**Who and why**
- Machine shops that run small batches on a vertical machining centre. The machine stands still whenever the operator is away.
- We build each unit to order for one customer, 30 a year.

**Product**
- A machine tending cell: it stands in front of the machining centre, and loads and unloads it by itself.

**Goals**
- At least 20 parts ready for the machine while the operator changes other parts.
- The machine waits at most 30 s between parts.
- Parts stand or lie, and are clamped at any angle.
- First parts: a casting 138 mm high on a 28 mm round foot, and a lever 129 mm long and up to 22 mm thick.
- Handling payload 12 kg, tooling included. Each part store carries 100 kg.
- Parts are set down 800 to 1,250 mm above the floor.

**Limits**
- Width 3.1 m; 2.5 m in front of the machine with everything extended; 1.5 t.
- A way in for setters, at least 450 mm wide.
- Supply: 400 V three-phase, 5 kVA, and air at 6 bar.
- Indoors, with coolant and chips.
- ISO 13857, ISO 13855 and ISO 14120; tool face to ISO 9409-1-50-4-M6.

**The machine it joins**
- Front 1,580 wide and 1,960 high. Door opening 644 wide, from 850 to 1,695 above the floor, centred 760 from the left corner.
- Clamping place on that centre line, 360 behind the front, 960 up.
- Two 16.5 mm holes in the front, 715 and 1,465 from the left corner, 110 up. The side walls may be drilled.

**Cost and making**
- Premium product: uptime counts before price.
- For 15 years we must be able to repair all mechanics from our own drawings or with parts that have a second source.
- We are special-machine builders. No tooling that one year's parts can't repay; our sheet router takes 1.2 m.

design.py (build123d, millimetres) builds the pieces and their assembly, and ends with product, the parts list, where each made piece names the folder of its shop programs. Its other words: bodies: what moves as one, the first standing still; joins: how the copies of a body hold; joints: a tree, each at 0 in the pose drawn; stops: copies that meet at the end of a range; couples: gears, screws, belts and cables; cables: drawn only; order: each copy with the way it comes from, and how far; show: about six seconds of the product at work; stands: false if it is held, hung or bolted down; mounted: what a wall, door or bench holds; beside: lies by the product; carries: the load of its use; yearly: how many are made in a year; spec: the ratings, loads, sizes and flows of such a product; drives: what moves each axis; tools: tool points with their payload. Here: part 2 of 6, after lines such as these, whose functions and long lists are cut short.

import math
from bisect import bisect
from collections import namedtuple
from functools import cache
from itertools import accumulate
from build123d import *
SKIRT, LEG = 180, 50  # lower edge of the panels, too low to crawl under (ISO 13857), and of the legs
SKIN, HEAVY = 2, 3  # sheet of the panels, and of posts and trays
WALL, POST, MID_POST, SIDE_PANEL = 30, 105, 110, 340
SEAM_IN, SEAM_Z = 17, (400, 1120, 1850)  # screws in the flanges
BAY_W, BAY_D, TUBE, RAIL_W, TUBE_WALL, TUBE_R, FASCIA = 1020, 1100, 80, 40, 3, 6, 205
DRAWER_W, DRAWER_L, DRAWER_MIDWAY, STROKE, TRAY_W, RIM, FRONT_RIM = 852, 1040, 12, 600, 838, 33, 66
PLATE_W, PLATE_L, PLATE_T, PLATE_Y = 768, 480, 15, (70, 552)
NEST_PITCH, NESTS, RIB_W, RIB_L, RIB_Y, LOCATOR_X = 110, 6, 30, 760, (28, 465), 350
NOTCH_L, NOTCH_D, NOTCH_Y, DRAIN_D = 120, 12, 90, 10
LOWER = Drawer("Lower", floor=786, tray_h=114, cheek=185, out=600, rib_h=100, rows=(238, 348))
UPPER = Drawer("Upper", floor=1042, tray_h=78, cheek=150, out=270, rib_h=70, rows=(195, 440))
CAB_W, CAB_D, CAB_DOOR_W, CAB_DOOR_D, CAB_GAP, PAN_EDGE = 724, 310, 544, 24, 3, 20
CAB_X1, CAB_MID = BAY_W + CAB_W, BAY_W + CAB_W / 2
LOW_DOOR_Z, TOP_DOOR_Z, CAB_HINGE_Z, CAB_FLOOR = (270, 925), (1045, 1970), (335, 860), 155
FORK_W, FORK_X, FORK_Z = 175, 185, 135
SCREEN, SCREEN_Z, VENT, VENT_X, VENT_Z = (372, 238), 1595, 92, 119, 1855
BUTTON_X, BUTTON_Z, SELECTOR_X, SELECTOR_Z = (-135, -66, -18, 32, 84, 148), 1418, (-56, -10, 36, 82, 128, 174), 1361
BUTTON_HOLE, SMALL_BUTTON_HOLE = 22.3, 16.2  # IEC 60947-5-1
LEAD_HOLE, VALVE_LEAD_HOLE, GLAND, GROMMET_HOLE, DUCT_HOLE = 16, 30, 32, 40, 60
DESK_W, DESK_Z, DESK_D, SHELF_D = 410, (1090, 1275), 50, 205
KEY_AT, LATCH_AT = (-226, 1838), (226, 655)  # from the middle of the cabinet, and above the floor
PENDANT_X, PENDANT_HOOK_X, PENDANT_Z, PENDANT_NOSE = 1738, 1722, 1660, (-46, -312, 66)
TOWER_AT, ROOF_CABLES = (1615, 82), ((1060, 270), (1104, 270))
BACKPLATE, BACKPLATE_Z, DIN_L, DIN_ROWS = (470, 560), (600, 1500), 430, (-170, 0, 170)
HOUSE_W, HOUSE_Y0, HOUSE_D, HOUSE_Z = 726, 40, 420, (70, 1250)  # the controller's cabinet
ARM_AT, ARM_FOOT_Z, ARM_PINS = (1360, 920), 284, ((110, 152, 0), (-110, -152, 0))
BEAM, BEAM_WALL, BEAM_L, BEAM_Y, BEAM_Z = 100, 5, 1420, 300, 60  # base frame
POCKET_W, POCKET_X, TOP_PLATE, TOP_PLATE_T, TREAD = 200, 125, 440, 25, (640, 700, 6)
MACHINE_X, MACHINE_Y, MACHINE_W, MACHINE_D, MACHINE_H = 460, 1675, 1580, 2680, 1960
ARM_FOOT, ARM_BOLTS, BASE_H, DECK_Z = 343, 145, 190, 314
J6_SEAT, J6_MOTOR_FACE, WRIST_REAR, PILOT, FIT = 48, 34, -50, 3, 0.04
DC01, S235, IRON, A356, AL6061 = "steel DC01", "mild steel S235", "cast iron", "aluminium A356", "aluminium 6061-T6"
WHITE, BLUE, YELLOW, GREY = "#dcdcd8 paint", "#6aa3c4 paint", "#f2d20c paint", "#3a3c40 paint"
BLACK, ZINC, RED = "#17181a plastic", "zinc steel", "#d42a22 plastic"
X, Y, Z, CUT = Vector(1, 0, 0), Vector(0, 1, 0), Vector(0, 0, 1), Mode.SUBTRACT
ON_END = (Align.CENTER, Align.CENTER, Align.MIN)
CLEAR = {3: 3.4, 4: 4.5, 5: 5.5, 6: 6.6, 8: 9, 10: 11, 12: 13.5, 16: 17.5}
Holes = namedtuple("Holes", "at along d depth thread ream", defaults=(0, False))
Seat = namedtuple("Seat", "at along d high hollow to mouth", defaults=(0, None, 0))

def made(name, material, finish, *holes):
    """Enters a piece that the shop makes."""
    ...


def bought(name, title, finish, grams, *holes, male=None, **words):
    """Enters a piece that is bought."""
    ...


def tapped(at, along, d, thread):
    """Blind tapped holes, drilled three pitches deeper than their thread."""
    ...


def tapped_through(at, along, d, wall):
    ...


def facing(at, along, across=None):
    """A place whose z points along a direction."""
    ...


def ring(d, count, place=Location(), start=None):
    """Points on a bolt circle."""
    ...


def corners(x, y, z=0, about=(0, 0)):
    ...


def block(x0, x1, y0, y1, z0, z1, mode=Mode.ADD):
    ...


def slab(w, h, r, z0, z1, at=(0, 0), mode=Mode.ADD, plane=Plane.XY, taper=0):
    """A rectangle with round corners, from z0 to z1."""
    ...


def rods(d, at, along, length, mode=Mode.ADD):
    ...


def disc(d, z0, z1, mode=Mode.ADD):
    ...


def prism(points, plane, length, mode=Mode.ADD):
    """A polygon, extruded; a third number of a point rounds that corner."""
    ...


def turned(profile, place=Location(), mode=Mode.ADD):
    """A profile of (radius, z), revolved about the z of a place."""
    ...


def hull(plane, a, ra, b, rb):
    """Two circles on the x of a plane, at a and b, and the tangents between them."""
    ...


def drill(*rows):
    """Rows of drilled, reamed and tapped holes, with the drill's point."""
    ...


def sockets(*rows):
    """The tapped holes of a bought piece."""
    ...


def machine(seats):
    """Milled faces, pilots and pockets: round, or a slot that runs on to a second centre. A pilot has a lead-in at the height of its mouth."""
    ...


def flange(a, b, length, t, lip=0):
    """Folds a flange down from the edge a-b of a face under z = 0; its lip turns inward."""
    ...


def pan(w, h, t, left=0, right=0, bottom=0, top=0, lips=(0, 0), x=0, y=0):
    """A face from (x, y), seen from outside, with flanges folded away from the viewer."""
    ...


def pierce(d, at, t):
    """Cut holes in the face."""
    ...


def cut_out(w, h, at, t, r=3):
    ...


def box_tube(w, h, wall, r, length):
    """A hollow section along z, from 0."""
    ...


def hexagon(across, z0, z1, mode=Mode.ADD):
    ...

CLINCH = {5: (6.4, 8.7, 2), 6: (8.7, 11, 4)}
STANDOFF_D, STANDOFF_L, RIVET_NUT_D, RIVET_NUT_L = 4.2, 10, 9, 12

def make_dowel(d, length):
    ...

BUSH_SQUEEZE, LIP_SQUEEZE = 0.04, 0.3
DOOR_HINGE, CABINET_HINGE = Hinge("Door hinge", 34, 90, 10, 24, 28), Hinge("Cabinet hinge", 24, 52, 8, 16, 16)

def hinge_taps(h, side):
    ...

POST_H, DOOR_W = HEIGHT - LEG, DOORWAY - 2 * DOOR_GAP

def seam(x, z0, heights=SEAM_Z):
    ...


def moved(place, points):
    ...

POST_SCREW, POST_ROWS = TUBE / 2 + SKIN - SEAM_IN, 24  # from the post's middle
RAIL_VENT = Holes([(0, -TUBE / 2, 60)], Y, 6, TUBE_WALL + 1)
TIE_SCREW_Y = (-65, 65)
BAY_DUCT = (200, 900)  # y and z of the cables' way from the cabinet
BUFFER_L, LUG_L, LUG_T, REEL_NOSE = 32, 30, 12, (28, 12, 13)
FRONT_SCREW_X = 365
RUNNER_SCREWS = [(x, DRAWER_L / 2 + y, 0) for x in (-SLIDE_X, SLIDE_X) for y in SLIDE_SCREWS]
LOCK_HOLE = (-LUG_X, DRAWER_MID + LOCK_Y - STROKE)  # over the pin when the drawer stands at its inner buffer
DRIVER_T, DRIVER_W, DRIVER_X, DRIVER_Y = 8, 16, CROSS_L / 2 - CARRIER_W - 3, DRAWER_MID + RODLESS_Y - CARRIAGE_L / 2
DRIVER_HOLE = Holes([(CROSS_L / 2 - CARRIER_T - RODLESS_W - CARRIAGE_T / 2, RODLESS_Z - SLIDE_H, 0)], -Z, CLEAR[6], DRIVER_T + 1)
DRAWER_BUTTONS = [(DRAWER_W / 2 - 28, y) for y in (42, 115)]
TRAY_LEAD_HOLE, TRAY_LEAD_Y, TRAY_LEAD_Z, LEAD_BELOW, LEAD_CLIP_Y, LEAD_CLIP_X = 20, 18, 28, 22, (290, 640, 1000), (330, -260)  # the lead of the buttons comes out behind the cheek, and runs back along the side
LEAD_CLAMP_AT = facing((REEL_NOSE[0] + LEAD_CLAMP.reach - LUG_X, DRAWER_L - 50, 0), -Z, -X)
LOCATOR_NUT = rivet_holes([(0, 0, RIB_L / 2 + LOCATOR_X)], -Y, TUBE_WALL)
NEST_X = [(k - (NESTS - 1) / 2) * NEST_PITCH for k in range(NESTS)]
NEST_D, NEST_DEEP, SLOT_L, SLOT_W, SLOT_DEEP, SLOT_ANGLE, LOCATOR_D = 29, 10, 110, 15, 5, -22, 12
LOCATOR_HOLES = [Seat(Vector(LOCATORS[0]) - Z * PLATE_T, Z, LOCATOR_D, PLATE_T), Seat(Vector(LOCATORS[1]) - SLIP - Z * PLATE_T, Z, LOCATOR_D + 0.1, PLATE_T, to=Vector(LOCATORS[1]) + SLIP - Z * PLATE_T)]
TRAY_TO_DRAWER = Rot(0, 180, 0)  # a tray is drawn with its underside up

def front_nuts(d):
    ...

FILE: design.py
@cache
def make_tray(d):
    with BuildPart() as part:
        pan(TRAY_W, DRAWER_L - SKIN, HEAVY, d.tray_h, d.tray_h, d.tray_h - 6, d.tray_h - 6, (RIM, RIM), -TRAY_W / 2, SKIN)
        pierce(CLEAR[6], RUNNER_SCREWS, HEAVY)
        rods(8, moved(Pos(0, 0, -d.tray_h), RUNNER_SCREWS), Z, HEAVY, CUT)  # for a driver
        pierce(12.6, moved(TRAY_TO_DRAWER, [LOCK_HOLE]), HEAVY)
        pierce(5, moved(TRAY_TO_DRAWER, [LEAD_CLAMP_AT.position]), HEAVY)
        rods(SMALL_BUTTON_HOLE, [(-x, y, -d.tray_h) for x, y in DRAWER_BUTTONS], Z, HEAVY, CUT)
        rods(TRAY_LEAD_HOLE, [(-TRAY_W / 2, d.cheek + TRAY_LEAD_Y, -TRAY_LEAD_Z)], X, HEAVY, CUT)
        drill(front_nuts(d))
    return part.part


@cache
def make_drawer_front(d):
    half, inner, high = DRAWER_W / 2 - 2 * SKIN, TRAY_W / 2 - RIM, d.tray_h + SKIN
    with BuildPart() as part:
        side = [(half, 2 * SKIN), (half, d.cheek), (inner, d.cheek), (inner, FRONT_RIM, 2)]
        prism(side + [(-p[0], *p[1:]) for p in side[::-1]], Plane.XY, -SKIN)
        flange((-half, 2 * SKIN), (half, 2 * SKIN), high, SKIN)
        flange((half, 2 * SKIN), (half, d.cheek), high, SKIN)
        flange((-half, d.cheek), (-half, 2 * SKIN), high, SKIN)
        pierce(SMALL_BUTTON_HOLE, DRAWER_BUTTONS, SKIN)
        rods(CLEAR[6], [(x, 0, d.tray_h / 2 - high) for x in (-FRONT_SCREW_X, FRONT_SCREW_X)], Y, SKIN, CUT)
    return part.part


def locator_nut(d):
    return LOCATOR_NUT._replace(at=moved(Pos(0, d.rib_h / 2), LOCATOR_NUT.at))


@cache
def make_rib(d):
    with BuildPart() as part:
        box_tube(RIB_W, d.rib_h, TUBE_WALL, TUBE_R, RIB_L)
        drill(locator_nut(d))
    return part.part


def nests(d):
    """Round nests for parts that stand, slots for parts that lie."""
    if d is UPPER:
        return [Seat((x, y, -NEST_DEEP), Z, NEST_D, NEST_DEEP) for y in d.rows for x in NEST_X]
    ends = [moved(Pos(x, y, -SLOT_DEEP) * Rot(0, 0, SLOT_ANGLE), [(-SLOT_L / 2, 0), (SLOT_L / 2, 0)]) for y in d.rows for x in NEST_X]
    return [Seat(a, Z, SLOT_W, SLOT_DEEP, to=b) for a, b in ends]


def drains(d):
    return [Seat((x, y, -PLATE_T), Z, DRAIN_D, PLATE_T) for y in d.rows for x in NEST_X]


@cache
def make_fixture_plate(d):
    with BuildPart() as part:
        slab(PLATE_W, PLATE_L, 6, -PLATE_T, 0, (0, PLATE_L / 2))
        slab(2 * NOTCH_D, NOTCH_L, 6, -PLATE_T, 0, (-PLATE_W / 2, NOTCH_Y), CUT)
        machine(nests(d) + drains(d) + LOCATOR_HOLES)
    return part.part


for each, colour in ((LOWER, "#a39d62 plastic"), (UPPER, "#1668c4 plastic")):
    made(f"{each.name} tray", DC01, WHITE)
    made(f"{each.name} drawer front", DC01, WHITE)
    made(f"{each.name} rib", S235, WHITE)
    made(f"{each.name} fixture plate", "acetal (POM)", colour)

LOCATOR_H, LOCATOR_BORE = 10, 6.2
LOCATOR_SIDE = [(LOCATOR_D / 2 - 0.75, LOCATOR_H), (LOCATOR_D / 2 - 0.04, LOCATOR_H - 2), (LOCATOR_D / 2 - 0.04, 0)]


@made("Locator", "stainless steel 303", "stainless steel")
def make_locator():  # a bush under a button screw; the fixture plate lifts off over both
    with BuildPart() as part:
        turned([(LOCATOR_BORE / 2, 0), (LOCATOR_BORE / 2, LOCATOR_H), *LOCATOR_SIDE])
    return part.part


@made("Stop lug", S235, WHITE)
def make_stop_lug():
    with BuildPart() as part:
        slab(16, LUG_L, 2, -LUG_T, 0)
    return part.part


@made("Drawer driver", S235, WHITE)
def make_drawer_driver():
    """Hangs from the tray, and reaches under the carrier to the front of the cylinder's carriage. Seen from the front."""
    x, z, _ = DRIVER_HOLE.at[0]
    low, high, tip = z - DRIVER_W / 2, z + DRIVER_W / 2, x + 7
    with BuildPart() as part:
        prism([(DRIVER_X, 0), (DRIVER_X - DRIVER_W, 0), (DRIVER_X - DRIVER_W, low, 6), (tip, low, 3), (tip, high, 3), (DRIVER_X, high, 4)], Plane.XY, -DRIVER_T)
        drill(DRIVER_HOLE)
    return part.part


@bought("Lead clip", "self-adhesive cable clip for 4.5 mm", BLACK, 1, material="PA6")
def make_lead_clip():
    with BuildPart() as part:
        slab(25, 25, 2, 0, 0.8)
        block(-7, 7, -5, 5, 0, 6.4)
        rods(4.7, [(-7, 0, 3.2)], X, 14, CUT)
    return part.part


DRIP_W, DRIP_L, DRIP_H, DRIP_T = 600, 400, 30, 1


@bought("Drip tray", "deep-drawn stainless tray 600 x 400 x 30", "stainless steel", 2100, material="stainless steel 304")
def make_drip_tray():  # seamless, just under 7 litres
    with BuildPart() as part:
        slab(DRIP_W, DRIP_L, 16, 0, DRIP_H)
        fillet(part.faces().sort_by(Axis.Z)[0].edges(), 6)
        offset(amount=-DRIP_T, openings=part.faces().sort_by(Axis.Z)[-1])
    return part.part


PART_H, PART_GRIP = 138, 40


@bought("Standing workpiece", "cast brake cylinder body, the customer's workpiece", "#a8906c paint", 310, prop=True)
def make_standing_workpiece():
    with BuildPart() as part:
        turned([(0, 0), (14, 0), (14, 30), (17, 34), (17, 52), (13, 58), (13, 100), (0, 100)])
        slab(54, PART_GRIP, 9, PART_H - 46, PART_H)
        fillet(part.faces().sort_by(Axis.Z)[-1].edges(), 5)
        rods(20, [(0, -26, 44)], Y, 40)
        rods(24, [(0, 4, 74)], X, 34)
        prism([(-10, 56), (-38, 76, 8), (-34, 98), (-10, 98)], Plane.XZ.offset(-6), 12)
        rods(10, [(0, -26, 44)], Y, 10, CUT)
    return part.part


@bought("Lying workpiece", "forged lever, the customer's workpiece", "#c9c2a0 paint", 90, prop=True)
def make_lying_workpiece():
    with BuildPart() as part:
        extrude(hull(Plane.XY, -SLOT_L / 2, 7, SLOT_L / 2, 7), 14)
        fillet(part.faces().sort_by(Axis.Z)[-1].edges(), 5)
        rods(PART_GRIP, [(8 - SLOT_L / 2, 5, 7)], Z, 14)
        rods(10, [(8 - SLOT_L / 2, 5, 14)], Z, 7, CUT)
        with Locations((SLOT_L / 2 - 2, 0, 14)):
            Sphere(8)
    return part.part


# ---------------------------------------------------------------- base frame and pedestal
END_PLATE, END_PLATE_T, DOCK_T, POCKET_WALL = (170, 100), 8, 10, 8
BEAM_X0 = BAY_W + END_PLATE_T
BEAM_FEET = (50, 560, BEAM_L - 50)
BEAM_STEMS = Holes([(0, -BEAM / 2, z) for z in BEAM_FEET], Y, 22, BEAM_WALL + 1)
FACED_W, FACED_DEEP = ARM_FOOT + 13, 1
ARM_TAPS = tapped_through(corners(ARM_BOLTS, ARM_BOLTS), -Z, 16, TOP_PLATE_T)
ARM_PIN_HOLES = Holes(ARM_PINS, -Z, 12, 17, ream=True)
TOP_CLAMPS = Holes(corners(ARM_BOLTS, TOP_PLATE / 2 - 18, FACED_DEEP), -Z, 9, TOP_PLATE_T + 1)  # they hold it on the mill
DOCK_X, DOCK_L, DOCK_H, DOCK_FLANGE, DOCK_PIN_X = (1100, 1850), MACHINE_Y - ARM_AT[1] - BEAM_Y - BEAM / 2, 80, 100, 75
DOCK_PIN = Holes([(DOCK_L, 0, -DOCK_PIN_X)], -X, 16, DOCK_T + 2, ream=True)


@made("Base beam", S235, GREY)
def make_base_beam():
    with BuildPart() as part:
        box_tube(BEAM, BEAM, BEAM_WALL, 2 * BEAM_WALL, BEAM_L)
        drill(BEAM_STEMS)
    return part.part


@made("Base tie", S235, GREY)
def make_base_tie():
    with BuildPart() as part:
        box_tube(TUBE, TUBE, TUBE_WALL, TUBE_R, 2 * BEAM_Y - BEAM)
        drill(RAIL_VENT)
    return part.part


@made("Fork pocket", S235, GREY)
def make_fork_pocket():
    with BuildPart() as part:
        box_tube(POCKET_W, BEAM, POCKET_WALL, 2 * POCKET_WALL, 2 * BEAM_Y + BEAM)
    return part.part


def pedestal_blank():
    with BuildPart() as part:
        slab(TOP_PLATE, TOP_PLATE, 25, FACED_DEEP - TOP_PLATE_T, FACED_DEEP)
    return part.part


@made("Pedestal top", S235, GREY)
def make_pedestal_top():
    """The arm's seat is faced and reamed for two dowels once the plate is welded to the fork pockets, and is left bare."""
    with BuildPart() as part:
        add(pedestal_blank())
        block(-TOP_PLATE, TOP_PLATE, -FACED_W / 2, FACED_W / 2, 0, FACED_DEEP, CUT)
        drill(ARM_TAPS, ARM_PIN_HOLES, TOP_CLAMPS)
    return part.part


@made("End plate", S235, GREY)
def make_end_plate():
    with BuildPart() as part:
        slab(*END_PLATE, 6, -END_PLATE_T, 0)
        pierce(CLEAR[6] + 1.4, [(y, 0) for y in TIE_SCREW_Y], END_PLATE_T)
    return part.part


@made("Tread plate", S235, GREY)
def make_tread_plate():
    with BuildPart() as part:
        slab(TREAD[0], TREAD[1] - 40, 12, -TREAD[2], 0)
    return part.part


@made("Docking bracket", S235, GREY)
def make_docking_bracket():
    with BuildPart() as part:
        pan(DOCK_L, DOCK_H, DOCK_T, DOCK_FLANGE, DOCK_FLANGE, y=-DOCK_H / 2)
        drill(DOCK_PIN)
    return part.part


# ---------------------------------------------------------------- control cabinet
INNER_W, INNER_D, INNER_MID = CAB_W - 2 * SKIN, CAB_D - 3 * SKIN, (CAB_D - SKIN) / 2
LOW_DOOR_H, TOP_DOOR_H = LOW_DOOR_Z[1] - LOW_DOOR_Z[0], TOP_DOOR_Z[1] - TOP_DOOR_Z[0]
BAY_SCREW_Y, HOUSE_SCREWS, DUCT_AT = SKIN + TUBE / 2 + POST_SCREW, ((200, 400), (200, 1120)), (170, 230)  # y and z
CAB_HINGES = [Pos(-(CAB_DOOR_W + CAB_GAP) / 2, z) for z in CAB_HINGE_Z]
STOP_L, STOP_W, STOP_D, STOP_T, TOP_STOP_Z = 500, 35, 25, 3, 1700
# The operator door turns on two pivots, until its face meets the edge of its opening
TOP_SWING, PIVOT_DEEP, PIVOT_D, SLEEVE_L, SLEEVE_FLANGE, PIVOT_PLAY, TAB_T = 80, 17, 8, 5, 1, 1, 8
PIVOT_X = CAB_DOOR_W / 2 + CAB_GAP - (PIVOT_DEEP - (PIVOT_DEEP - SKIN) * math.cos(math.radians(TOP_SWING))) / math.sin(math.radians(TOP_SWING))
PIVOTS = [facing((PIVOT_X, TOP_DOOR_Z[0] - SLEEVE_FLANGE, -PIVOT_DEEP), Y, Z), facing((PIVOT_X, TOP_DOOR_Z[1] + SLEEVE_FLANGE + PIVOT_PLAY, -PIVOT_DEEP), -Y, Z)]
PIVOT_TAP = tapped_through([(0, 0, 0)], -Z, 6, TAB_T)
TOP_EARTH, LOW_EARTH, FLOOR_EARTH = facing((130, TOP_DOOR_Z[0] + SKIN, -14), Y, X), facing((-200, LOW_DOOR_Z[1] - SKIN, -14), -Y, X), Pos(-60, 0)
HOOK_SCREWS = [(0, 28, 0), (0, 50, 0)]
SCREEN_TAPS = tapped(corners(SCREEN[0] / 2 - 9, SCREEN[1] / 2 - 9), Z, 4, 6.5)
VENT_TAPS = tapped([(-39, -39, 0), (39, 39, 0)], Z, 4, 4.5)
LATCH_TAPS = tapped([(0, -45, 0), (0, -120, 0)], Z, 4, 4.5)
TOWER_TAPS = tapped(ring(36, 3), Z, 4, 8)
AIR_TAPS = tapped([(-40, 0, 0), (40, 0, 0)], Z, 5, 8)
AIR_AT = [(-120, 250), (120, 250)]
DESK_SCREWS = [(0, 135, 0), (-150, 30, 0), (150, 30, 0)]
BACKPLATE_STUDS = corners(BACKPLATE[0] / 2 - 15, BACKPLATE[1] / 2 - 15)
DIN_STUDS = [(x, y, 0) for y in DIN_ROWS for x in (-200, 200)]
BOARD, BOARD_T, BOARD_R, BOARD_AT, TERMINAL_Y = (100, 70), 1.6, 3, (120, 75), 28
BOARD_HOLES = corners(BOARD[0] / 2 - 5, BOARD[1] / 2 - 5)
FLOOR_HOLES, EARTH_AT = ((-200, 60), (190, -60)), (-185, -240, 0)
BACK_SCREWS = [(side * (CAB_W / 2 - SEAM_IN), z, 0) for side in (-1, 1) for z in (250, 800, 1400, 1950)]


def fork_notches():
    for x in (-FORK_X, FORK_X):
        cut_out(FORK_W, 2 * (FORK_Z - LEG), (x, LEG), SKIN)


@made("Cabinet shell", DC01, WHITE)
def make_cabinet_shell():
    """Origin on the floor, under the middle of the front."""
    with BuildPart() as part:
        pan(CAB_W, POST_H, SKIN, CAB_D - SKIN, CAB_D - SKIN, lips=(WALL, WALL), x=-CAB_W / 2, y=LEG)
        fork_notches()
        for z0, z1 in (LOW_DOOR_Z, TOP_DOOR_Z):
            cut_out(CAB_DOOR_W + 2 * CAB_GAP, z1 - z0 + 2 * CAB_GAP, (0, (z0 + z1) / 2), SKIN, 1)
        for place in CAB_HINGES:
            pierce(CLEAR[5], moved(place, hinge_taps(CABINET_HINGE, -1).at), SKIN)
        pierce(CLINCH[5][0], moved(Pos(PENDANT_HOOK_X - CAB_MID, PENDANT_Z), HOOK_SCREWS), SKIN)
        rods(CLEAR[6], [(-CAB_W / 2, z, -BAY_SCREW_Y) for z in SEAM_Z], X, SKIN, CUT)
        rods(CLINCH[6][0], seam(CAB_W / 2, 0) + [(CAB_W / 2, z, -y) for y, z in HOUSE_SCREWS], -X, SKIN, CUT)
        rods(DUCT_HOLE, [(CAB_W / 2, DUCT_AT[1], -DUCT_AT[0])], -X, SKIN, CUT)
        rods(GROMMET_HOLE, [(-CAB_W / 2, BAY_DUCT[1], -BAY_DUCT[0])], X, SKIN, CUT)
        rods(CLINCH[6][0], moved(Pos(0, 0, SKIN - CAB_D), BACK_SCREWS), Z, SKIN, CUT)
    return part.part


@made("Cabinet back", DC01, WHITE)
def make_cabinet_back():
    """Seen from behind."""
    with BuildPart() as part:
        pan(CAB_W, POST_H, SKIN, x=-CAB_W / 2, y=LEG)
        fork_notches()
        pierce(CLEAR[6], BACK_SCREWS, SKIN)
        for z in BACKPLATE_Z:
            pierce(6, moved(Pos(0, z), BACKPLATE_STUDS), SKIN)
        for at in AIR_AT:
            pierce(CLEAR[5], moved(Pos(at), AIR_TAPS.at), SKIN)
        pierce(VALVE_LEAD_HOLE, [(0, AIR_AT[0][1])], SKIN)
    return part.part


@made("Cabinet roof", DC01, WHITE)
def make_cabinet_roof():
    with BuildPart() as part:
        pan(INNER_W, INNER_D, SKIN, *[PAN_EDGE] * 4, x=-INNER_W / 2, y=-INNER_D / 2)
        tower = Pos(TOWER_AT[0] - CAB_MID, TOWER_AT[1] - INNER_MID)
        pierce(CLEAR[4], moved(tower, TOWER_TAPS.at), SKIN)
        pierce(LEAD_HOLE, [tower.position], SKIN)
        pierce(GLAND + 0.3, [(x - CAB_MID, y - INNER_MID) for x, y in ROOF_CABLES], SKIN)
    return part.part


@made("Cabinet floor", DC01, WHITE)
def make_cabinet_floor():
    with BuildPart() as part:
        pan(INNER_W, INNER_D, SKIN, *[PAN_EDGE] * 4, x=-INNER_W / 2, y=-INNER_D / 2)
        pierce(GROMMET_HOLE, FLOOR_HOLES, SKIN)
        pierce(6, [FLOOR_EARTH.position], SKIN)
    return part.part


@bought("Cable gland", "cable gland M32 x 1.5 for 15 to 21 mm, with strain relief", BLACK, 28, male=(GLAND, 1.5, -11, 0))
def make_cable_gland():
    with BuildPart() as part:
        turned([(0, -11), (GLAND / 2, -11), (GLAND / 2, 0), (17, 0), (17, 28, 5), (0, 28)])
        hexagon(36, 0, 6)
        disc(20, -11, 28, CUT)
    return part.part


@cache
def make_grommet(hole, sheet):
    r, wall = hole / 2, min(hole / 8, 2)
    with BuildPart() as part:
        turned([(r - wall, 2), (r + 3, 2), (r + 3, 0), (r, 0), (r, -sheet), (r + wall / 2, -sheet), (r, -sheet - 2), (r - wall, -sheet - 2)])
    return part.part


@made("Door stop", S235, WHITE)
def make_door_stop():
    with BuildPart() as part:
        prism([(0, 0), (STOP_W, 0), (STOP_W, STOP_T), (STOP_T, STOP_T), (STOP_T, STOP_D), (0, STOP_D)], Plane.XY.offset(-STOP_L / 2), STOP_L)
    return part.part


@made("Pivot tab", S235, WHITE)
def make_pivot_tab():
    """Origin on the pivot; the edge toward +x is welded to the shell."""
    with BuildPart() as part:
        prism([(PIVOT_DEEP - SKIN, -20), (PIVOT_DEEP - SKIN, 20), (-12, 20, 8), (-12, -20, 8)], Plane.XY, -TAB_T)
        drill(PIVOT_TAP)
    return part.part


@bought("Pivot sleeve", "flanged steel sleeve 6.2 x 8 x 5, flange 12 x 1", ZINC, 1.2)
def make_pivot_sleeve():
    with BuildPart() as part:
        turned([(3.1, 0), (6, 0), (6, SLEEVE_FLANGE), (PIVOT_D / 2, SLEEVE_FLANGE), (PIVOT_D / 2, SLEEVE_L), (3.1, SLEEVE_L)])
    return part.part


@made("Operator door", DC01, WHITE)
def make_operator_door():
    """Origin as the shell's."""
    with BuildPart() as part:
        pan(CAB_DOOR_W, TOP_DOOR_H, SKIN, *[CAB_DOOR_D] * 4, x=-CAB_DOOR_W / 2, y=TOP_DOOR_Z[0])
        cut_out(SCREEN[0] - 36, SCREEN[1] - 36, (0, SCREEN_Z), SKIN)
        pierce(CLEAR[4], moved(Pos(0, SCREEN_Z), SCREEN_TAPS.at), SKIN)
        for x in (-VENT_X, VENT_X):
            cut_out(64, 64, (x, VENT_Z), SKIN)
            pierce(CLEAR[4], moved(Pos(x, VENT_Z), VENT_TAPS.at), SKIN)
        pierce(BUTTON_HOLE, [(x, BUTTON_Z) for x in BUTTON_X] + [(x, SELECTOR_Z) for x in SELECTOR_X] + [KEY_AT], SKIN)
        pierce(CLINCH[5][0], moved(Pos(0, DESK_Z[0]), DESK_SCREWS), SKIN)
        pierce(LEAD_HOLE, [(0, DESK_Z[0] + 30)], SKIN)
        rods(PIVOT_D + 0.3, [PIVOTS[0].position], Y, TOP_DOOR_H + SLEEVE_L, CUT)
        rods(6, [TOP_EARTH.position], -Y, SKIN, CUT)
    return part.part


@made("Cabinet door", DC01, WHITE)
def make_cabinet_door():
    with BuildPart() as part:
        pan(CAB_DOOR_W, LOW_DOOR_H, SKIN, *[CAB_DOOR_D] * 4, x=-CAB_DOOR_W / 2, y=LOW_DOOR_Z[0])
        for place in CAB_HINGES:
            pierce(CLEAR[5], moved(place, hinge_taps(CABINET_HINGE, 1).at), SKIN)
        pierce(CLEAR[4], moved(Pos(LATCH_AT), LATCH_TAPS.at), SKIN)
        pierce(BUTTON_HOLE, [LATCH_AT], SKIN)
        rods(6, [LOW_EARTH.position], Y, SKIN, CUT)
    return part.part


@bought("Latch housing", "swing handle with a cam, locked by a key", "#b4b7ba paint", 110, LATCH_TAPS)
def make_latch_housing():
    with BuildPart() as part:
        slab(32, 162, 5, 0, 7, (0, -57))
        disc(22, -CAB_DOOR_D - STOP_T, 0)
        disc(10.1, -CAB_DOOR_D - STOP_T, 7, CUT)
        sockets(LATCH_TAPS)
    return part.part


CAM_Z = -CAB_DOOR_D - STOP_T - 0.1
CAM_TAP = tapped([(0, 0, CAM_Z - 2.8)], Z, 5, 12)


@bought("Latch handle", "swing handle with a cam, locked by a key", "chrome", 110, CAM_TAP)
def make_latch_handle():
    with BuildPart() as part:
        slab(22, 140, 5, 7.1, 16, (0, -56))
        rods(16, [(0, -110, 16)], Z, 2)
        block(-1, 1, -114, -106, 14, 18, CUT)
        disc(10, CAM_Z, 8)
        block(-3.5, 3.5, -3.5, 3.5, CAM_Z - 2.8, CAM_Z)
        sockets(CAM_TAP)
    return part.part


@bought("Latch cam", "cam of a cabinet latch, with a square hole", ZINC, 15)
def make_latch_cam():
    with BuildPart() as part:
        extrude(hull(Plane.XY.offset(CAM_Z), 0, 9, 24, 8), -3)
        block(-3.55, 3.55, -3.55, 3.55, CAM_Z - 3, CAM_Z, CUT)
    return part.part


@made("Desk frame", DC01, WHITE)
def make_desk_frame():
    """Seen from the door."""
    with BuildPart() as part:
        pan(DESK_W, DESK_Z[1] - DESK_Z[0], SKIN, *[DESK_D] * 4, x=-DESK_W / 2)
        pierce(CLEAR[5], DESK_SCREWS, SKIN)
        pierce(LEAD_HOLE + 10, [(0, 30)], SKIN)
    return part.part


@made("Keyboard shelf", DC01, WHITE)
def make_keyboard_shelf():
    """Seen from below."""
    with BuildPart() as part:
        pan(DESK_W + 4 * SKIN, SHELF_D - 10, SKIN, 18, 18, 18, x=-DESK_W / 2 - 2 * SKIN, y=-SHELF_D)
    return part.part


@bought("Keyboard", "compact USB keyboard", BLACK, 450)
def make_keyboard():
    with BuildPart() as part:
        slab(272, 140, 6, 0, 14)
        with Locations((0, 0, 14)):
            with GridLocations(21.5, 24, 12, 5):
                Box(18, 20, 4, align=ON_END)
    return part.part


@bought("Mouse", "USB mouse", BLACK, 90)
def make_mouse():
    with BuildPart() as part:
        slab(62, 104, 30, 0, 30)
        fillet(part.faces().sort_by(Axis.Z)[-1].edges(), 20)
    return part.part


@bought("Touchscreen", "touch panel 15.6 inch, 24 V 30 W", BLACK, 3600, SCREEN_TAPS)
def make_touchscreen():
    with BuildPart() as part:
        slab(*SCREEN, 8, 0, 9)
        slab(SCREEN[0] - 38, SCREEN[1] - 38, 3, -46, 0)
        slab(SCREEN[0] - 44, SCREEN[1] - 48, 1, 8, 9, mode=CUT)
        sockets(SCREEN_TAPS)
    return part.part


@bought("Screen glass", "touch panel 15.6 inch, 24 V 30 W", "#b9c6dc plastic", 200)
def make_screen_glass():
    with BuildPart() as part:
        slab(SCREEN[0] - 44, SCREEN[1] - 48, 1, 8, 9)
    return part.part


@bought("Vent", "filter vent 92 x 92 with brass inserts", "#d2d3d0 plastic", 70, VENT_TAPS)
def make_vent():
    with BuildPart() as part:
        slab(VENT, VENT, 4, 0, 7)
        with GridLocations(1, 9, 1, 7):
            Box(62, 3, 7, align=ON_END, mode=CUT)
        sockets(VENT_TAPS)
    return part.part


@cache
def make_push_button():
    with BuildPart() as part:
        turned([(0, 0), (15, 0), (15, 9), (12, 11), (11, 11), (11, 13), (0, 13.5)])
        disc(22, -44, 0)
    return part.part


BUTTON_THREAD = (22, 1.5, -14, 0)
PANEL_BUTTONS = {"Reset button": "#f0641e plastic", "Start button": "#1f9a52 plastic", "Ready lamp": "#e4fff0 plastic", "Halt button": RED, "Call button": "#2f66b8 plastic"}
for each, colour in PANEL_BUTTONS.items():
    bought(each, "lit push button 22 mm, 24 V", colour, 45, male=BUTTON_THREAD)


@bought("Stop button", "emergency stop button 22 mm, two break contacts", RED, 70, male=BUTTON_THREAD)
def make_stop_button():
    with BuildPart() as part:
        turned([(0, 0), (15, 0), (15, 14), (12, 16), (12, 22), (20, 24), (20, 32), (12, 37), (0, 38)])
        disc(22, -44, 0)
    return part.part


@bought("Stop collar", "self-adhesive collar for an emergency stop button", "#f2d20c plastic", 2)
def make_stop_collar():
    with BuildPart() as part:
        turned([(15.2, 0), (26, 0), (26, 1), (15.2, 1)])
    return part.part


@bought("Selector", "selector switch 22 mm, 24 V", BLACK, 45, male=BUTTON_THREAD)
def make_selector():
    with BuildPart() as part:
        turned([(0, 0), (14.5, 0), (14.5, 9), (12, 11), (0, 11)])
        slab(8, 27, 3, 11, 25)
        disc(22, -44, 0)
    return part.part


@bought("Key lock", "quarter-turn cabinet lock 22 mm", BLACK, 60, male=BUTTON_THREAD)
def make_key_lock():
    with BuildPart() as part:
        turned([(5.05, 0), (15, 0), (15, 5), (13, 8), (7, 8), (7, 3), (5.05, 3)])
        disc(22, -CAB_DOOR_D - STOP_T, 0)
        disc(10.1, -CAB_DOOR_D - STOP_T, 0, CUT)
    return part.part


@bought("Lock plug", "quarter-turn cabinet lock 22 mm", BLACK, 20, CAM_TAP)
def make_lock_plug():
    with BuildPart() as part:
        turned([(0, CAM_Z), (5, CAM_Z), (5, 3.1), (6.8, 3.1), (6.8, 7), (0, 7)])
        block(-1, 1, -4, 4, 4, 7, CUT)
        block(-3.5, 3.5, -3.5, 3.5, CAM_Z - 2.8, CAM_Z)
        sockets(CAM_TAP)
    return part.part


@cache
def make_ring_nut(d):
    with BuildPart() as part:
        hexagon(d + 4, 0, 5)
        disc(d, 0, 5, CUT)
    return part.part


@cache
def make_drawer_button():
    with BuildPart() as part:
        turned([(0, 0), (13, 0), (13, 4), (10, 7), (0, 8)])
        disc(16, -34, 0)
    return part.part


for each, colour in (("Drawer button", BLACK), ("Dark drawer lamp", "#55585a plastic"), ("Red drawer lamp", "#ff3a26 plastic")):
    bought(each, "push button or lamp 16 mm, 24 V", colour, 18, male=(16, 1, -16, 0))
for each, d, pitch in (("Button nut", 22, 1.5), ("Small button nut", 16, 1), ("Gland nut", GLAND, 1.5)):
    bought(each, f"lock nut M{d} x {pitch} of a panel fitting", BLACK, 4, threads=[{"male": False, "d": d, "pitch": pitch, "from": [0, 0, 0], "to": [0, 0, 5]}])

TOWER = "signal tower 50 mm, 24 V 6 W, three lamps and a buzzer"


@bought("Tower foot", TOWER, BLACK, 90, TOWER_TAPS)
def make_tower_foot():
    with BuildPart() as part:
        turned([(5, 3), (12, 3), (12, 0), (26, 0), (26, 24), (12, 46), (5, 46)])
        sockets(TOWER_TAPS)
    return part.part


@bought("Tower pole", TOWER, "aluminium", 30)
def make_tower_pole():
    with BuildPart() as part:
        turned([(5, 46), (8, 46), (8, 128), (5, 128)])
    return part.part


@bought("Green lens", TOWER, "#25c463 plastic", 90)
def make_green_lens():
    with BuildPart() as part:
        turned([(0, 128), (12, 128), (26, 162), (26, 236), (0, 236)])
    return part.part


@bought("Clear lens", TOWER, "#dfe8e2 plastic", 80)
def make_clear_lens():
    with BuildPart() as part:
        turned([(0, 236), (26, 236), (26, 254), (24.5, 256), (26, 258), (26, 278), (0, 278)])
    return part.part


@bought("Tower buzzer", TOWER, BLACK, 60)
def make_tower_buzzer():
    with BuildPart() as part:
        turned([(0, 278), (26, 278), (26, 298), (23, 302), (26, 306), (26, 326, 6), (0, 326)])
    return part.part


PENDANT_HOOK_D, PENDANT = 84, "teach pendant 24 V with an enabling switch and a stop button"


@made("Pendant hook", DC01, YELLOW)
def make_pendant_hook():
    """Seen from below, with the wall on the left."""
    with BuildPart() as part:
        pan(PENDANT_HOOK_D, 40, HEAVY, 62, 34, y=-20)
        rods(CLEAR[5], [(0, 0, -y) for _, y, _ in HOOK_SCREWS], X, HEAVY, CUT)
    return part.part


@bought("Pendant", PENDANT, BLACK, 1100)
def make_pendant():
    """Origin under its handle, on the wall's side."""
    with BuildPart() as part:
        prism([(-80, 0, 20), (-80, -120), (-66, -160), (-66, -282, 16), (66, -282, 16), (66, -160), (80, -120), (80, 0, 20)], Plane.XY.offset(8), 82)
        chamfer(part.faces().sort_by(Axis.Z)[-1].edges(), 6)
        slab(124, 60, 22, 16, 72, (0, -6))
        block(-40, 40, -40, 0, 0, 92, CUT)
        rods(26, [(PENDANT_NOSE[0], -282, PENDANT_NOSE[2])], -Y, -282 - PENDANT_NOSE[1])
    return part.part


@bought("Pendant display", PENDANT, "#85838c plastic", 40)
def make_pendant_display():
    with BuildPart() as part:
        slab(118, 84, 3, 90, 91, (0, -94))
    return part.part


@bought("Pendant keys", PENDANT, "#c3ccd6 plastic", 40)
def make_pendant_keys():
    with BuildPart() as part:
        slab(108, 116, 4, 90, 91, (0, -212))
        with Locations((0, -216, 91)):
            with GridLocations(20, 19, 5, 5):
                Box(15, 13, 1.5, align=ON_END)
    return part.part


@bought("Pendant stop", PENDANT, RED, 20)
def make_pendant_stop():
    with BuildPart() as part:
        turned([(0, 90), (9, 90), (9, 96), (14, 97), (14, 104), (0, 107)], Pos(56, -26))
    return part.part


# ---------------------------------------------------------------- inside the cabinet
@made("Backplate", "galvanised steel DX51D", ZINC)
def make_backplate():
    with BuildPart() as part:
        slab(*BACKPLATE, 5, -HEAVY, 0)
        pierce(8, BACKPLATE_STUDS, HEAVY)
        pierce(5, DIN_STUDS, HEAVY)
        pierce(6, [EARTH_AT], HEAVY)
        pierce(STANDOFF_D, moved(Pos(BOARD_AT), BOARD_HOLES), HEAVY)
    return part.part


@bought("Lock washer", "serrated lock washer DIN 6798 A, M6", ZINC, 0.4)
def make_lock_washer():
    with BuildPart() as part:
        turned([(3.2, 0), (5.5, 0), (5.5, 1), (3.2, 1)])
    return part.part


@bought("Earth lug", "crimped earth ring lug M6, 6 mm2, angled", "brass", 3)
def make_earth_lug():
    with BuildPart() as part:
        extrude(hull(Plane.XY, 0, 6, 14, 3), 1)
        rods(5.6, [(14, 0, 0)], Z, 12)
        disc(6.4, 0, 1, CUT)
    return part.part


@bought("Hat rail", "top-hat rail EN 60715, 35 x 7.5, cut to length", ZINC, 150)
def make_hat_rail():
    half = [(13.5, 0), (13.5, 6.5), (17.5, 6.5), (17.5, 7.5), (12.5, 7.5), (12.5, 1)]
    with BuildPart() as part:
        prism(half + [(-y, z) for y, z in half[::-1]], Plane.YZ.offset(-DIN_L / 2), DIN_L)
        rods(CLEAR[5], [(x, 0, 0) for x, y, _ in DIN_STUDS if y == 0], Z, 1, CUT)
    return part.part


Device = namedtuple("Device", "title finish grams w h deep poles at")  # at: backplate, rail, x

DEVICES = {
    "Breaker": Device("circuit breaker 400 V 25 A, curve C, three poles", "#d9dad6 plastic", 340, 54, 86, 70, 3, [(0, 2, -95)]),
    "Supply breaker": Device("circuit breaker 400 V 6 A, curve C, three poles", "#d9dad6 plastic", 340, 54, 86, 70, 3, [(0, 2, -35)]),
    "Contactor": Device("safety contactor 400 V 25 A, 24 V coil with a suppressor", "#5b6066 plastic", 480, 45, 86, 104, 4, [(0, 2, 60), (0, 2, 115)]),
    "Power supply": Device("power supply 400 V to 24 V 10 A", "aluminium", 1100, 62, 124, 122, 4, [(0, 1, -150)]),
    "Fuse module": Device("electronic fuse 24 V, four channels of 2 to 6 A", "#4d5560 plastic", 160, 45, 90, 80, 4, [(0, 1, -70)]),
    "Terminal block": Device("terminal strip 4 mm2, 20 ways with earth", "#9a9da0 plastic", 260, 124, 56, 46, 20, [(0, 0, -120), (0, 0, 20), (1, 0, -120), (1, 0, 40)]),
    "PLC": Device("PLC 24 V 12 W, 32 inputs and 24 outputs", "#4d5560 plastic", 620, 150, 100, 76, 16, [(1, 2, -105)]),
    "Safety controller": Device("safety controller 24 V 8 W, 20 inputs and 8 outputs, on two channels", "#e6c619 plastic", 380, 68, 100, 114, 8, [(1, 2, 20)]),
    "Safety relay": Device("safety relay 24 V, force-guided, two make contacts and one for read-back", "#e6c619 plastic", 190, 23, 100, 114, 3, [(1, 2, 150), (1, 2, 178)]),
    "Network switch": Device("network switch 24 V 5 W, 8 ports", "#30343a plastic", 400, 46, 100, 92, 4, [(1, 2, 100)]),
    "Vision computer": Device("fanless computer 24 V 40 W", "aluminium", 1500, 130, 110, 100, 6, [(1, 1, -115)]),
}
for each, device in DEVICES.items():
    bought(each, device.title + ", for a 35 mm rail", device.finish, device.grams)


@cache
def make_device(name):
    """Origin on the backplate; two sprung hooks catch behind the rail's lips."""
    d = DEVICES[name]
    half = [(d.h / 2, 7.5), (d.h / 2, 0.62 * d.deep), (d.h / 4, 0.62 * d.deep), (d.h / 4, d.deep)]
    with BuildPart() as part:
        prism(half + [(-y, z) for y, z in half[::-1]], Plane.YZ.offset(-d.w / 2), d.w)
        for side in (-1, 1):
            block(-d.w / 2, d.w / 2, side * 19, side * 21, 7.5, 24, CUT)
            block(-d.w / 2, d.w / 2, side * 16.3, side * 17.6, 7.5, 24, CUT)
            prism([(side * y, z) for y, z in ((17.6, 8), (17.6, 6.45), (16.9, 6.45), (16.9, 5.8), (18.2, 3.5), (19, 3.5), (19, 8))], Plane.YZ.offset(-d.w / 2), d.w)
        pitch = d.w / d.poles
        rods(min(0.6 * pitch, 7), [(pitch * (k + 0.5) - d.w / 2, y * d.h, 0.62 * d.deep) for k in range(d.poles) for y in (-0.38, 0.38)], -Z, 5, CUT)
    return part.part


@made("Relay board", "FR4", "green")
def make_relay_board():
    """Four dry contacts for the machine: cycle start, clamp, open door, air blast. Nothing on it serves safety."""
    with BuildPart() as part:
        slab(*BOARD, BOARD_R, 0, BOARD_T)
        rods(3.2, BOARD_HOLES, Z, BOARD_T, CUT)
    return part.part


@bought("Air unit", "filter regulator G1/4, 6 bar, with a dump valve 24 V and a pressure switch", "#8f949a plastic", 950, AIR_TAPS)
def make_air_unit():
    with BuildPart() as part:
        slab(130, 56, 5, 0, 62)
        rods(42, [(-30, -28, 33)], -Y, 85)
        rods(34, [(-30, 28, 33)], Y, 48)
        rods(40, [(-30, 0, 62)], Z, 16)
        sockets(AIR_TAPS)
    return part.part


@bought("Valve block", "valve block 24 V 4 W, six 5/2 valves with check valves, two with regulators and exhaust throttles for the drawers, for 6 and 3 mm tube", "#2f66b8 plastic", 800, AIR_TAPS)
def make_valve_block():
    with BuildPart() as part:
        slab(130, 90, 3, 0, 26)
        with Locations((0, 0, 26)):
            with GridLocations(20, 1, 6, 1):
                Box(17, 84, 34, align=ON_END)
        sockets(AIR_TAPS)
    return part.part


# ---------------------------------------------------------------- the controller's cabinet behind the guard
HOUSE_IN_W, HOUSE_IN_D, HOUSE_FLOOR = HOUSE_W - 2 * SKIN, HOUSE_D - SKIN, 160
COVER_Z, COVER_SCREW_Z, COVER_CABLE = (HOUSE_FLOOR + 2, HOUSE_Z[1] - PAN_EDGE - 2), (300, 1090), (250, 240)
CONTROLLER_TAPS = tapped(corners(200, 120), Z, 8, 12)
CONTROLLER_AT, HOUSE_EARTH = Pos(70, -20), Pos(-260, -130)


@made("Controller shell", DC01, WHITE)
def make_controller_shell():
    with BuildPart() as part:
        pan(HOUSE_W, HOUSE_Z[1] - HOUSE_Z[0], SKIN, HOUSE_D, HOUSE_D, x=-HOUSE_W / 2, y=HOUSE_Z[0])
        rods(CLEAR[6], [(-HOUSE_W / 2, z, SEAM_IN - HOUSE_D) for z in COVER_SCREW_Z], X, HOUSE_W, CUT)
        rods(CLEAR[6], [(-HOUSE_W / 2, z, HOUSE_Y0 - y) for y, z in HOUSE_SCREWS], X, SKIN, CUT)
        rods(DUCT_HOLE, [(-HOUSE_W / 2, DUCT_AT[1], HOUSE_Y0 - DUCT_AT[0])], X, SKIN, CUT)
    return part.part


@made("Controller roof", DC01, WHITE)
def make_controller_roof():
    with BuildPart() as part:
        pan(HOUSE_IN_W, HOUSE_IN_D, SKIN, *[PAN_EDGE] * 4, x=-HOUSE_IN_W / 2, y=-HOUSE_IN_D / 2)
        cut_out(20, 140, (-70, 120), SKIN)
    return part.part


@made("Controller floor", DC01, WHITE)
def make_controller_floor():
    with BuildPart() as part:
        pan(HOUSE_IN_W, HOUSE_IN_D, HEAVY, *[WALL] * 4, x=-HOUSE_IN_W / 2, y=-HOUSE_IN_D / 2)
        pierce(CLEAR[8], moved(CONTROLLER_AT, CONTROLLER_TAPS.at), HEAVY)
        pierce(6, [HOUSE_EARTH.position], HEAVY)
    return part.part


@made("Controller cover", DC01, WHITE)
def make_controller_cover():
    with BuildPart() as part:
        pan(HOUSE_IN_W, COVER_Z[1] - COVER_Z[0], SKIN, *[WALL] * 4, x=-HOUSE_IN_W / 2, y=COVER_Z[0])
        rods(CLINCH[6][0], seam(-HOUSE_IN_W / 2, 0, COVER_SCREW_Z), X, HOUSE_IN_W, CUT)
        pierce(DUCT_HOLE, [COVER_CABLE], SKIN)
        with BuildSketch():
            with Locations((-80, 400), (-80, 1020)):
                with GridLocations(130, 20, 3, 7):
                    SlotOverall(110, 6)
        extrude(amount=-SKIN, mode=CUT)
    return part.part


@bought("Arm controller", "robot controller 400 V 3 kVA: processor board, six-axis amplifier 40 A peak, brake outputs, stop board, two-channel monitor of position and speed, fan", "#c9c8bf paint", 45000, CONTROLLER_TAPS)
def make_arm_controller():
    with BuildPart() as part:
        slab(470, 322, 6, 0, 400)
        block(-225, 225, 161, 169, 10, 390)
        rods(60, [(160, 169, 330)], Y, 18)
        with Locations((-90, 169, 200)):
            with GridLocations(22, 1, 9, 1):
                Box(10, 8, 220, mode=CUT)
        sockets(CONTROLLER_TAPS)
    return part.part


# ---------------------------------------------------------------- sculpted bodies, lofted through rows of sections
def section(x, y0, y1, z0, z1, n, mid, slope, side):
    """The outline across X at x: y0 to y1 wide at height mid, z0 to z1 high. n: 2 an ellipse, 3 full, 6 nearly square; (above, below) if they differ. Both halves lean in from mid by slope, the draft."""
    y, half, edges = (y0 + y1) / 2, (y1 - y0) / 2, []
    for high, power in zip((z1 - mid, z0 - mid), n if isinstance(n, tuple) else (n, n)):
        if abs(high) < 1e-6:
            edges.append(Edge.make_line((x, y1, mid), (x, y0, mid)))
            continue
        lean = min(slope * abs(high), 0.6 * half)
        turns = [k * math.pi / 400 for k in range(401)]
        rise = [abs(math.sin(t)) ** (2 / power) if 0 < k < 400 else 0 for k, t in enumerate(turns)]
        fine = [Vector(x, y + (half - lean * r) * math.copysign(abs(math.cos(t)) ** (2 / power), math.cos(t)), mid + high * r) for t, r in zip(turns, rise)]
        run = [0, *accumulate((b - a).length for a, b in zip(fine, fine[1:]))]
        spots = [(bisect(run, s := run[-1] * k / 12) - 1, s) for k in range(1, 12)]
        points = [fine[0], *(fine[i] + (fine[i + 1] - fine[i]) * ((s - run[i]) / (run[i + 1] - run[i])) for i, s in spots), fine[-1]]
        ways = [Vector(0, -lean, way * high).normalized() * (run[-1] / 12) for way in (1, -1)]
        edges.append(Edge.make_spline(points, ways, parameters=list(range(13)), scale=False))
    return Wire([edges[side < 0], Edge.make_line((x, y0, mid), (x, y1, mid))] if side else edges)


def rounded(s, depth, how):
    """Rows that close the end s over depth: a "dome", a barrel about "y" or "z" (which narrows at its tip, for draft), or "flat" with an edge of that radius."""
    x, y0, y1, z0, z1, n, mid = s
    y, out = (y0 + y1) / 2, []
    for f in (0.12, 0.2, 0.3, 0.4, 0.5, 0.6, 0.7, 0.8, 0.87, 0.93, 0.97, 0.99, 1):
        fy, fz = {"dome": (f, f), "y": (1, f), "z": (f, 1 - (1 - f) ** 4 * 1.3), "flat": (1, 1)}[how]
        edge = abs(depth) * (1 - f) * (how == "flat")
        out.append((x + depth * (1 - math.sqrt(1 - f * f)), y + (y0 - y) * fy + edge, y + (y1 - y) * fy - edge, mid + (z0 - mid) * fz + edge, mid + (z1 - mid) * fz - edge, n, mid))
    return out


def even(rows):
    """Rows at even steps, on curves that pass through the given ones and never overshoot them: a loft through uneven sections bulges."""
    flat = [(*r[:5], *(r[5] if isinstance(r[5], tuple) else (r[5], r[5])), r[6]) for r in rows]
    steps = [math.hypot(b[0] - a[0], max(abs(v - u) for u, v in zip(a[1:5], b[1:5]))) for a, b in zip(flat, flat[1:])]
    rates = [[(v - u) / h for u, v in zip(a, b)] for a, b, h in zip(flat, flat[1:], steps)]
    slopes = [rates[0], *([2 * p * q / (p + q) if p * q > 0 else 0 for p, q in zip(a, b)] for a, b in zip(rates, rates[1:])), rates[-1]]
    out, count = [], min(max(round(sum(steps) / 15), 20), 40)
    for i in range(count):
        s, k = i * sum(steps) / (count - 1), 0
        while k < len(steps) - 1 and s > steps[k]:
            s, k = s - steps[k], k + 1
        t, h = s / steps[k], steps[k]
        r = [(1 + 2 * t) * (1 - t) ** 2 * a + t * (1 - t) ** 2 * h * p + t * t * (3 - 2 * t) * b + t * t * (t - 1) * h * q for a, b, p, q in zip(flat[k], flat[k + 1], slopes[k], slopes[k + 1])]
        out.append((*r[:5], (r[5], r[6]), r[7]))
    return out


def laid(rows, wall, start, end, past):
    rows = [(*r[:5], r[5] if len(r) > 5 else 2.5, r[6] if len(r) > 6 else (r[3] + r[4]) / 2) for r in rows]
    if wall:
        slope = lambda k, i: (rows[min(k + 1, len(rows) - 1)][i] - rows[max(k - 1, 0)][i]) / (rows[min(k + 1, len(rows) - 1)][0] - rows[max(k - 1, 0)][0])
        rows = [(r[0], *(r[i] + wall * math.hypot(1, slope(k, i)) * (1 if i % 2 else -1) for i in range(1, 5)), *r[5:]) for k, r in enumerate(rows)]
    for way, how in ((1, start), (-1, end)):
        first, rest = (rows[0], rows[1:]) if way > 0 else (rows[-1], rows[-2::-1])
        first = (first[0] + way * (wall if how else -past * bool(wall)), *first[1:])
        rows = ((rounded(first, way * max(how[0] - wall, 1), how[1]) if how else [first]) + rest)[::way]
    return even(rows)


def lofted(rows, wall=0.0, start=None, end=None, side=0, past=1.0, draft=1.5, at=Plane.XY):
    """A smooth solid along X through rows (x, y0, y1, z0, z1, n, mid); n and mid may be left off; mid = z0 (a flat bottom) is for solid bodies with square or dome ends only.
    start, end: (depth, "dome", "y", "z" or "flat") closes that end inside the first or last x, round or with an edge radius, and the next row lies further in than depth; None cuts it square and leaves it open.
    With wall: the room inside, which runs past an open end. side: 1 or -1 gives only what lies above or below mid; a room then reaches 1 past it, so that a half shell is the one less the other. at: where X, Y and Z lie."""
    rows = [(*r[:6], r[6] - side * bool(wall)) for r in laid(rows, wall, start, end, past)]
    near = [(rows[max(k - 1, 0)], rows[min(k + 1, len(rows) - 1)]) for k in range(len(rows))]
    steep = [min(math.hypot(1, max(abs(b[1] - a[1]), abs(b[2] - a[2])) / (b[0] - a[0])), 4) for a, b in near]
    return Solid.make_loft([at * section(*r, math.tan(math.radians(draft)) * s, side) for r, s in zip(rows, steep)])


# ---------------------------------------------------------------- servo motors: origin on the flange, shaft along +z
Motor = namedtuple("Motor", "name rating side plate stack brake cap shaft neck reach key pilot pilot_h circle screw end_screw grams")
LARGE = Motor("Large", "400 V 2.5 kW 12 N m, to 5000 rpm", 130, 12, 150, 42, 38, 24, 22, 45, 8, 110, 5, 145, 8, 6, 11000)
MEDIUM = Motor("Medium", "400 V 1.4 kW 5.3 N m, to 5000 rpm", 100, 10, 118, 38, 32, 19, 8, 40, 6, 80, 3, 115, 6, 6, 6000)
SMALL = Motor("Small", "400 V 0.4 kW 1.27 N m, to 6000 rpm", 60, 7, 82, 30, 23, 14, 10, 28, 5, 50, 3, 70, 4, 4, 1700)
MINI = Motor("Mini", "400 V 0.2 kW 0.64 N m, to 6000 rpm", 60, 7, 56, 28, 21, 11, 7, 22, 4, 50, 3, 70, 4, 4, 1200)


def motor_screws(m, place=Location()):
    return ring(m.circle, 4, place)


PLUGS = {LARGE: (23, 50), MEDIUM: (17, 42), SMALL: (12, 26), MINI: (12, 36)}  # thread and length
PLUG_THREAD_L = 6


def plug_seat(m):
    """On the terminal box, with z outward."""
    return facing((0, 0.64 * m.side, 1 + 0.15 * m.side - m.stack), Y)


def shaft_tap(m):
    return tapped([(0, 0, m.reach)], -Z, m.end_screw, 2 * m.end_screw + 2)


def motor_bearing(m):
    """Bore, outside and width."""
    return m.shaft + 6, round(0.5 * m.side), round(0.11 * m.side)


def octagon(across, z0, z1):
    with BuildSketch(Plane.XY.offset(z0)) as outline:
        RegularPolygon(across / 2, 8, major_radius=False, rotation=22.5)
    extrude(outline.sketch, z1 - z0)


def key_top(m, play):
    return m.shaft / 2 + 0.38 * m.key + 4 * play


def key(m, z0, z1, play=0.0, mode=Mode.ADD):
    """A parallel key to DIN 6885, or with play its keyway."""
    block(0, key_top(m, play), -m.key / 2 - play, m.key / 2 + play, z0, z1, mode)


@cache
def make_stator(m):
    bore, outside, wide = motor_bearing(m)
    with BuildPart() as part:
        slab(m.side, m.side, 0.09 * m.side, -m.plate, 0)
        disc(m.circle + 2.4 * m.screw, -m.plate, 0, Mode.INTERSECT)
        turned([(0, 0), (m.pilot / 2, 0), (m.pilot / 2, m.pilot_h - 0.5), (m.pilot / 2 - 0.5, m.pilot_h), (0, m.pilot_h)])
        octagon(0.97 * m.side, -m.stack, -m.plate)
        slab(0.26 * m.side, 0.16 * m.side, 2, 2 - m.stack, 0.3 * m.side - m.stack, (0, 0.56 * m.side))
        disc(outside, 2 - m.stack, -2, CUT)
        disc(bore + 0.4, -m.stack, m.pilot_h, CUT)
        rods(CLEAR[m.screw], motor_screws(m), -Z, m.plate, CUT)
        rods(PLUGS[m][0], [plug_seat(m).position], -Y, PLUG_THREAD_L + 1, CUT)
    return part.part


@cache
def make_motor_plug(m):
    r, long = PLUGS[m][0] / 2, PLUGS[m][1]
    with BuildPart() as part:
        turned([(0, -PLUG_THREAD_L), (r, -PLUG_THREAD_L), (r, 0), (r + 2, 0), (r + 2, long - 6), (r - 1, long), (0, long)])
    return part.part


@cache
def make_rotor(m):
    bore, outside, wide = motor_bearing(m)
    tail, r, front, rear = -m.stack - m.brake - 8, bore / 2 - 0.02, -2.05 - wide, 2.05 + wide - m.stack
    with BuildPart() as part:
        turned([(0, tail), (r, tail), (r, rear), (r + 2, rear), (r + 2, rear + 3), (outside / 2 - 0.6, rear + 3), (outside / 2 - 0.6, front - 3), (r + 2, front - 3), (r + 2, front),
                (r, front), (r, m.neck), (m.shaft / 2, m.neck), (m.shaft / 2, m.reach - 0.5), (m.shaft / 2 - 0.5, m.reach), (0, m.reach)])
        key(m, m.neck + 1, m.reach - 1)
        disc(0.72 * m.side, -m.stack - 7, -m.stack - 2)  # brake disc
        disc(0.5 * m.side, tail, tail + 2)  # encoder disc
        sockets(shaft_tap(m))
    return part.part


@cache
def make_motor_bearing(m):
    bore, outside, wide = motor_bearing(m)
    with BuildPart() as part:
        turned([(bore / 2, 0), (outside / 2, 0), (outside / 2, wide), (bore / 2, wide)])
    return part.part


@cache
def make_brake(m):
    with BuildPart() as part:
        octagon(0.94 * m.side, -m.stack - m.brake, -m.stack)
        disc(0.76 * m.side, -m.stack - 7.3, -m.stack, CUT)
        disc(motor_bearing(m)[0] + 0.4, -m.stack - m.brake, -m.stack, CUT)
    return part.part


@cache
def make_encoder(m):
    z0, z1, r = -m.stack - m.brake, -m.stack - m.brake - m.cap, 0.4 * m.side
    with BuildPart() as part:
        turned([(0.3 * m.side, z0), (r, z0), (r - 2, z1, 6), (0, z1), (0, z0 - 10), (0.3 * m.side, z0 - 10)])
        rods(0.2 * m.side, [(0, 0.34 * m.side, z0 - m.cap / 2)], Y, 0.24 * m.side)
    return part.part


for each in (LARGE, MEDIUM, SMALL, MINI):
    title = f"AC servo motor {each.rating}, flange {each.side}, with a 24 V spring brake and an absolute encoder"
    mouth, d = plug_seat(each).position, PLUGS[each][0]
    bought(f"{each.name} stator", title, "#1b1c1e paint", round(0.55 * each.grams), threads=[{"male": False, "d": d, "pitch": 1, "from": mouth, "to": mouth - Y * (PLUG_THREAD_L + 1)}])
    bought(f"{each.name} plug", f"keyed hybrid motor plug M{d}, IP67", "nickel", 4 * d, male=(d, 1, -PLUG_THREAD_L, 0))
    bought(f"{each.name} rotor", title, "steel", round(0.24 * each.grams), shaft_tap(each))
    bought(f"{each.name} motor bearing", title, "steel", round(0.015 * each.grams))
    bought(f"{each.name} brake", title, "#26272a paint", round(0.15 * each.grams))
    bought(f"{each.name} encoder", title, RED, round(0.03 * each.grams))

# ---------------------------------------------------------------- reducers: origin on the case's seat, output toward +z
Reducer = namedtuple("Reducer", "name kind ratio d pilot spigot flange length circle screw count hub out_circle out_screw out_count shaft hollow back front motor grams")
R1 = Reducer("J1", "hollow cycloidal reducer, size 100", 36.75, 250, 206, 12, 22, 60, 230, 10, 8, 176, 122, 12, 6, 76, 52, -23, 58, None, 17000)
R2 = Reducer("J2", "cycloidal reducer, size 160", 156, 238, 198, 15, 24, 70, 218, 10, 8, 168, 120, 12, 8, 40, 0, -78, 40, LARGE, 20000)
R3 = Reducer("J3", "cycloidal reducer, size 60", 141, 183, 150, 12, 18, 60, 167, 8, 8, 126, 90, 10, 6, 32, 0, -92, 34, MEDIUM, 9800)
R4 = Reducer("J4", "hollow strain wave reducer, size 32", 50, 142, 116, 6, 14, 46, 130, 6, 8, 100, 68, 8, 6, 46, 30, -6, 88, None, 3800)
R5 = Reducer("J5", "strain wave reducer, size 20", 50, 93, 72, 4, 10, 32, 83, 5, 6, 60, 42, 5, 6, 17, 0, -4, 66, None, 1180)
R6 = Reducer("J6", "strain wave reducer, size 17", 50, 79, 62, 4, 10, 34, 71, 4, 6, 52, 23, 4, 6, 20, 0, -7, 18, MINI, 760)
SLEEVE_TAPS = {R1: tapped(ring(64, 6, Pos(0, 0, R1.back)), Z, 5, 12), R4: tapped(ring(38, 3, Pos(0, 0, R4.front)), -Z, 4, 8), R5: tapped([(0, 0, R5.front)], -Z, 4, 10)}


def case_screws(r, place=Location()):
    return ring(r.circle, r.count, place)


def output_screws(r, place=Location()):
    return ring(r.out_circle, r.out_count, place * Pos(0, 0, r.length))


def output_taps(r):
    return tapped(output_screws(r), -Z, r.out_screw, 1.75 * r.out_screw)


DOWELS = {R1: 40, R2: 40, R3: 35}  # the length of two, as thick as the screws: with them an output holds twice its peak torque
DOWEL_DEEP, DOWEL_PRESS = 20, 0.03  # the holes in the output; the interference in the link


def output_dowels(r, place=Location()):
    return ring(r.out_circle, 2, place * Pos(0, 0, r.length), 0)


@cache
def make_diamond_pin(d, length):
    """The spigot centres a link, and the pins only take its torque: the end in the output is relieved toward the axis and away from it, along x."""
    with BuildPart() as part:
        add(make_dowel(d + DOWEL_PRESS, length))
        with BuildPart(mode=CUT):
            disc(d + 1, 0, DOWEL_DEEP)
            with BuildSketch() as diamond:
                Polygon((0.4 * d, 0), (0, 0.7 * d), (-0.4 * d, 0), (0, -0.7 * d), align=None)
                Circle((d - FIT) / 2, mode=Mode.INTERSECT)
            extrude(diamond.sketch, DOWEL_DEEP, dir=Z, mode=CUT)
    return part.part


for each, grams in (("12x40", 29), ("10x35", 17)):
    bought(f"Dowel {each}", f"hardened diamond dowel pin {each}, r6 at its round end", "steel", grams)


def main_bearing(r):
    """Bore, outside, width, and where each ring begins: two angular contact rings, or one crossed roller ring."""
    bore, outside, wide = round(0.72 * r.pilot), round(0.92 * r.pilot), round(0.24 * r.length)
    top = round(0.7 * r.length) - wide
    return bore, outside, wide, (3 - r.spigot, top) if "cycloidal" in r.kind else (top,)


@cache
def make_reducer_case(r):
    bore, outside, wide, rings = main_bearing(r)
    p, top = r.pilot / 2, r.length - 6
    with BuildPart() as part:
        turned([(r.shaft / 2 + 0.1, -r.spigot), (p - 1, -r.spigot), (p, 1 - r.spigot), (p, 0), (r.d / 2, 0), (r.d / 2, r.flange), (p, r.flange), (p, top),
                (outside / 2, top), (outside / 2, 3 - r.spigot), (r.shaft / 2 + 0.1, 3 - r.spigot)])
        rods(CLEAR[r.screw], case_screws(r), Z, r.flange, CUT)
        for side in (-1, 1):  # zero lines
            block(-0.5, 0.5, side * (p - 0.6), side * (p + 1), top - 8, top, CUT)
    return part.part


@cache
def make_reducer_output(r):
    bore, outside, wide, rings = main_bearing(r)
    j, step = bore / 2 - 0.02, rings[-1] + wide + 0.05
    with BuildPart() as part:
        turned([(0, 3.05 - r.spigot), (j, 3.05 - r.spigot), (j, step), (r.hub / 2, step), (r.hub / 2, r.length - 0.6), (r.hub / 2 - 0.6, r.length), (0, r.length)])
        disc(r.shaft + 0.1, -r.spigot, r.front + 0.1 if r.motor else r.length, CUT)
        sockets(output_taps(r))
        if r in DOWELS:
            rods(r.out_screw, output_dowels(r), -Z, DOWEL_DEEP, CUT)
    return part.part


@cache
def make_main_bearing(r):
    bore, outside, wide, rings = main_bearing(r)
    with BuildPart() as part:
        turned([(bore / 2, 0), (outside / 2, 0), (outside / 2, wide), (bore / 2, wide)])
    return part.part


@cache
def make_lip_seal(r):
    bore, outside, wide, rings = main_bearing(r)
    lip = r.hub / 2 - LIP_SQUEEZE
    with BuildPart() as part:
        turned([(lip, rings[-1] + wide + 0.5), (outside / 2, rings[-1] + wide + 0.5), (outside / 2, r.length - 6), (lip, r.length - 6)])
    return part.part


@cache
def make_reducer_input(r):
    with BuildPart() as part:
        if r is R5:
            shoulder = r.front - MINI.reach + MINI.neck
            disc(r.shaft, r.back, shoulder)
            disc(MINI.shaft, shoulder, r.front)
            key(MINI, shoulder + 1, r.front - 1)
        else:
            disc(r.shaft, r.back, r.front)
        if r.hollow:
            disc(r.hollow, r.back, r.front, CUT)
        if r.motor:
            end = r.back + r.motor.reach - r.motor.neck + 0.5
            disc(r.motor.shaft + 0.02, r.back, end, CUT)
            key(r.motor, r.back, end, 0.02, CUT)
        if r in SLEEVE_TAPS:
            sockets(SLEEVE_TAPS[r])
    return part.part
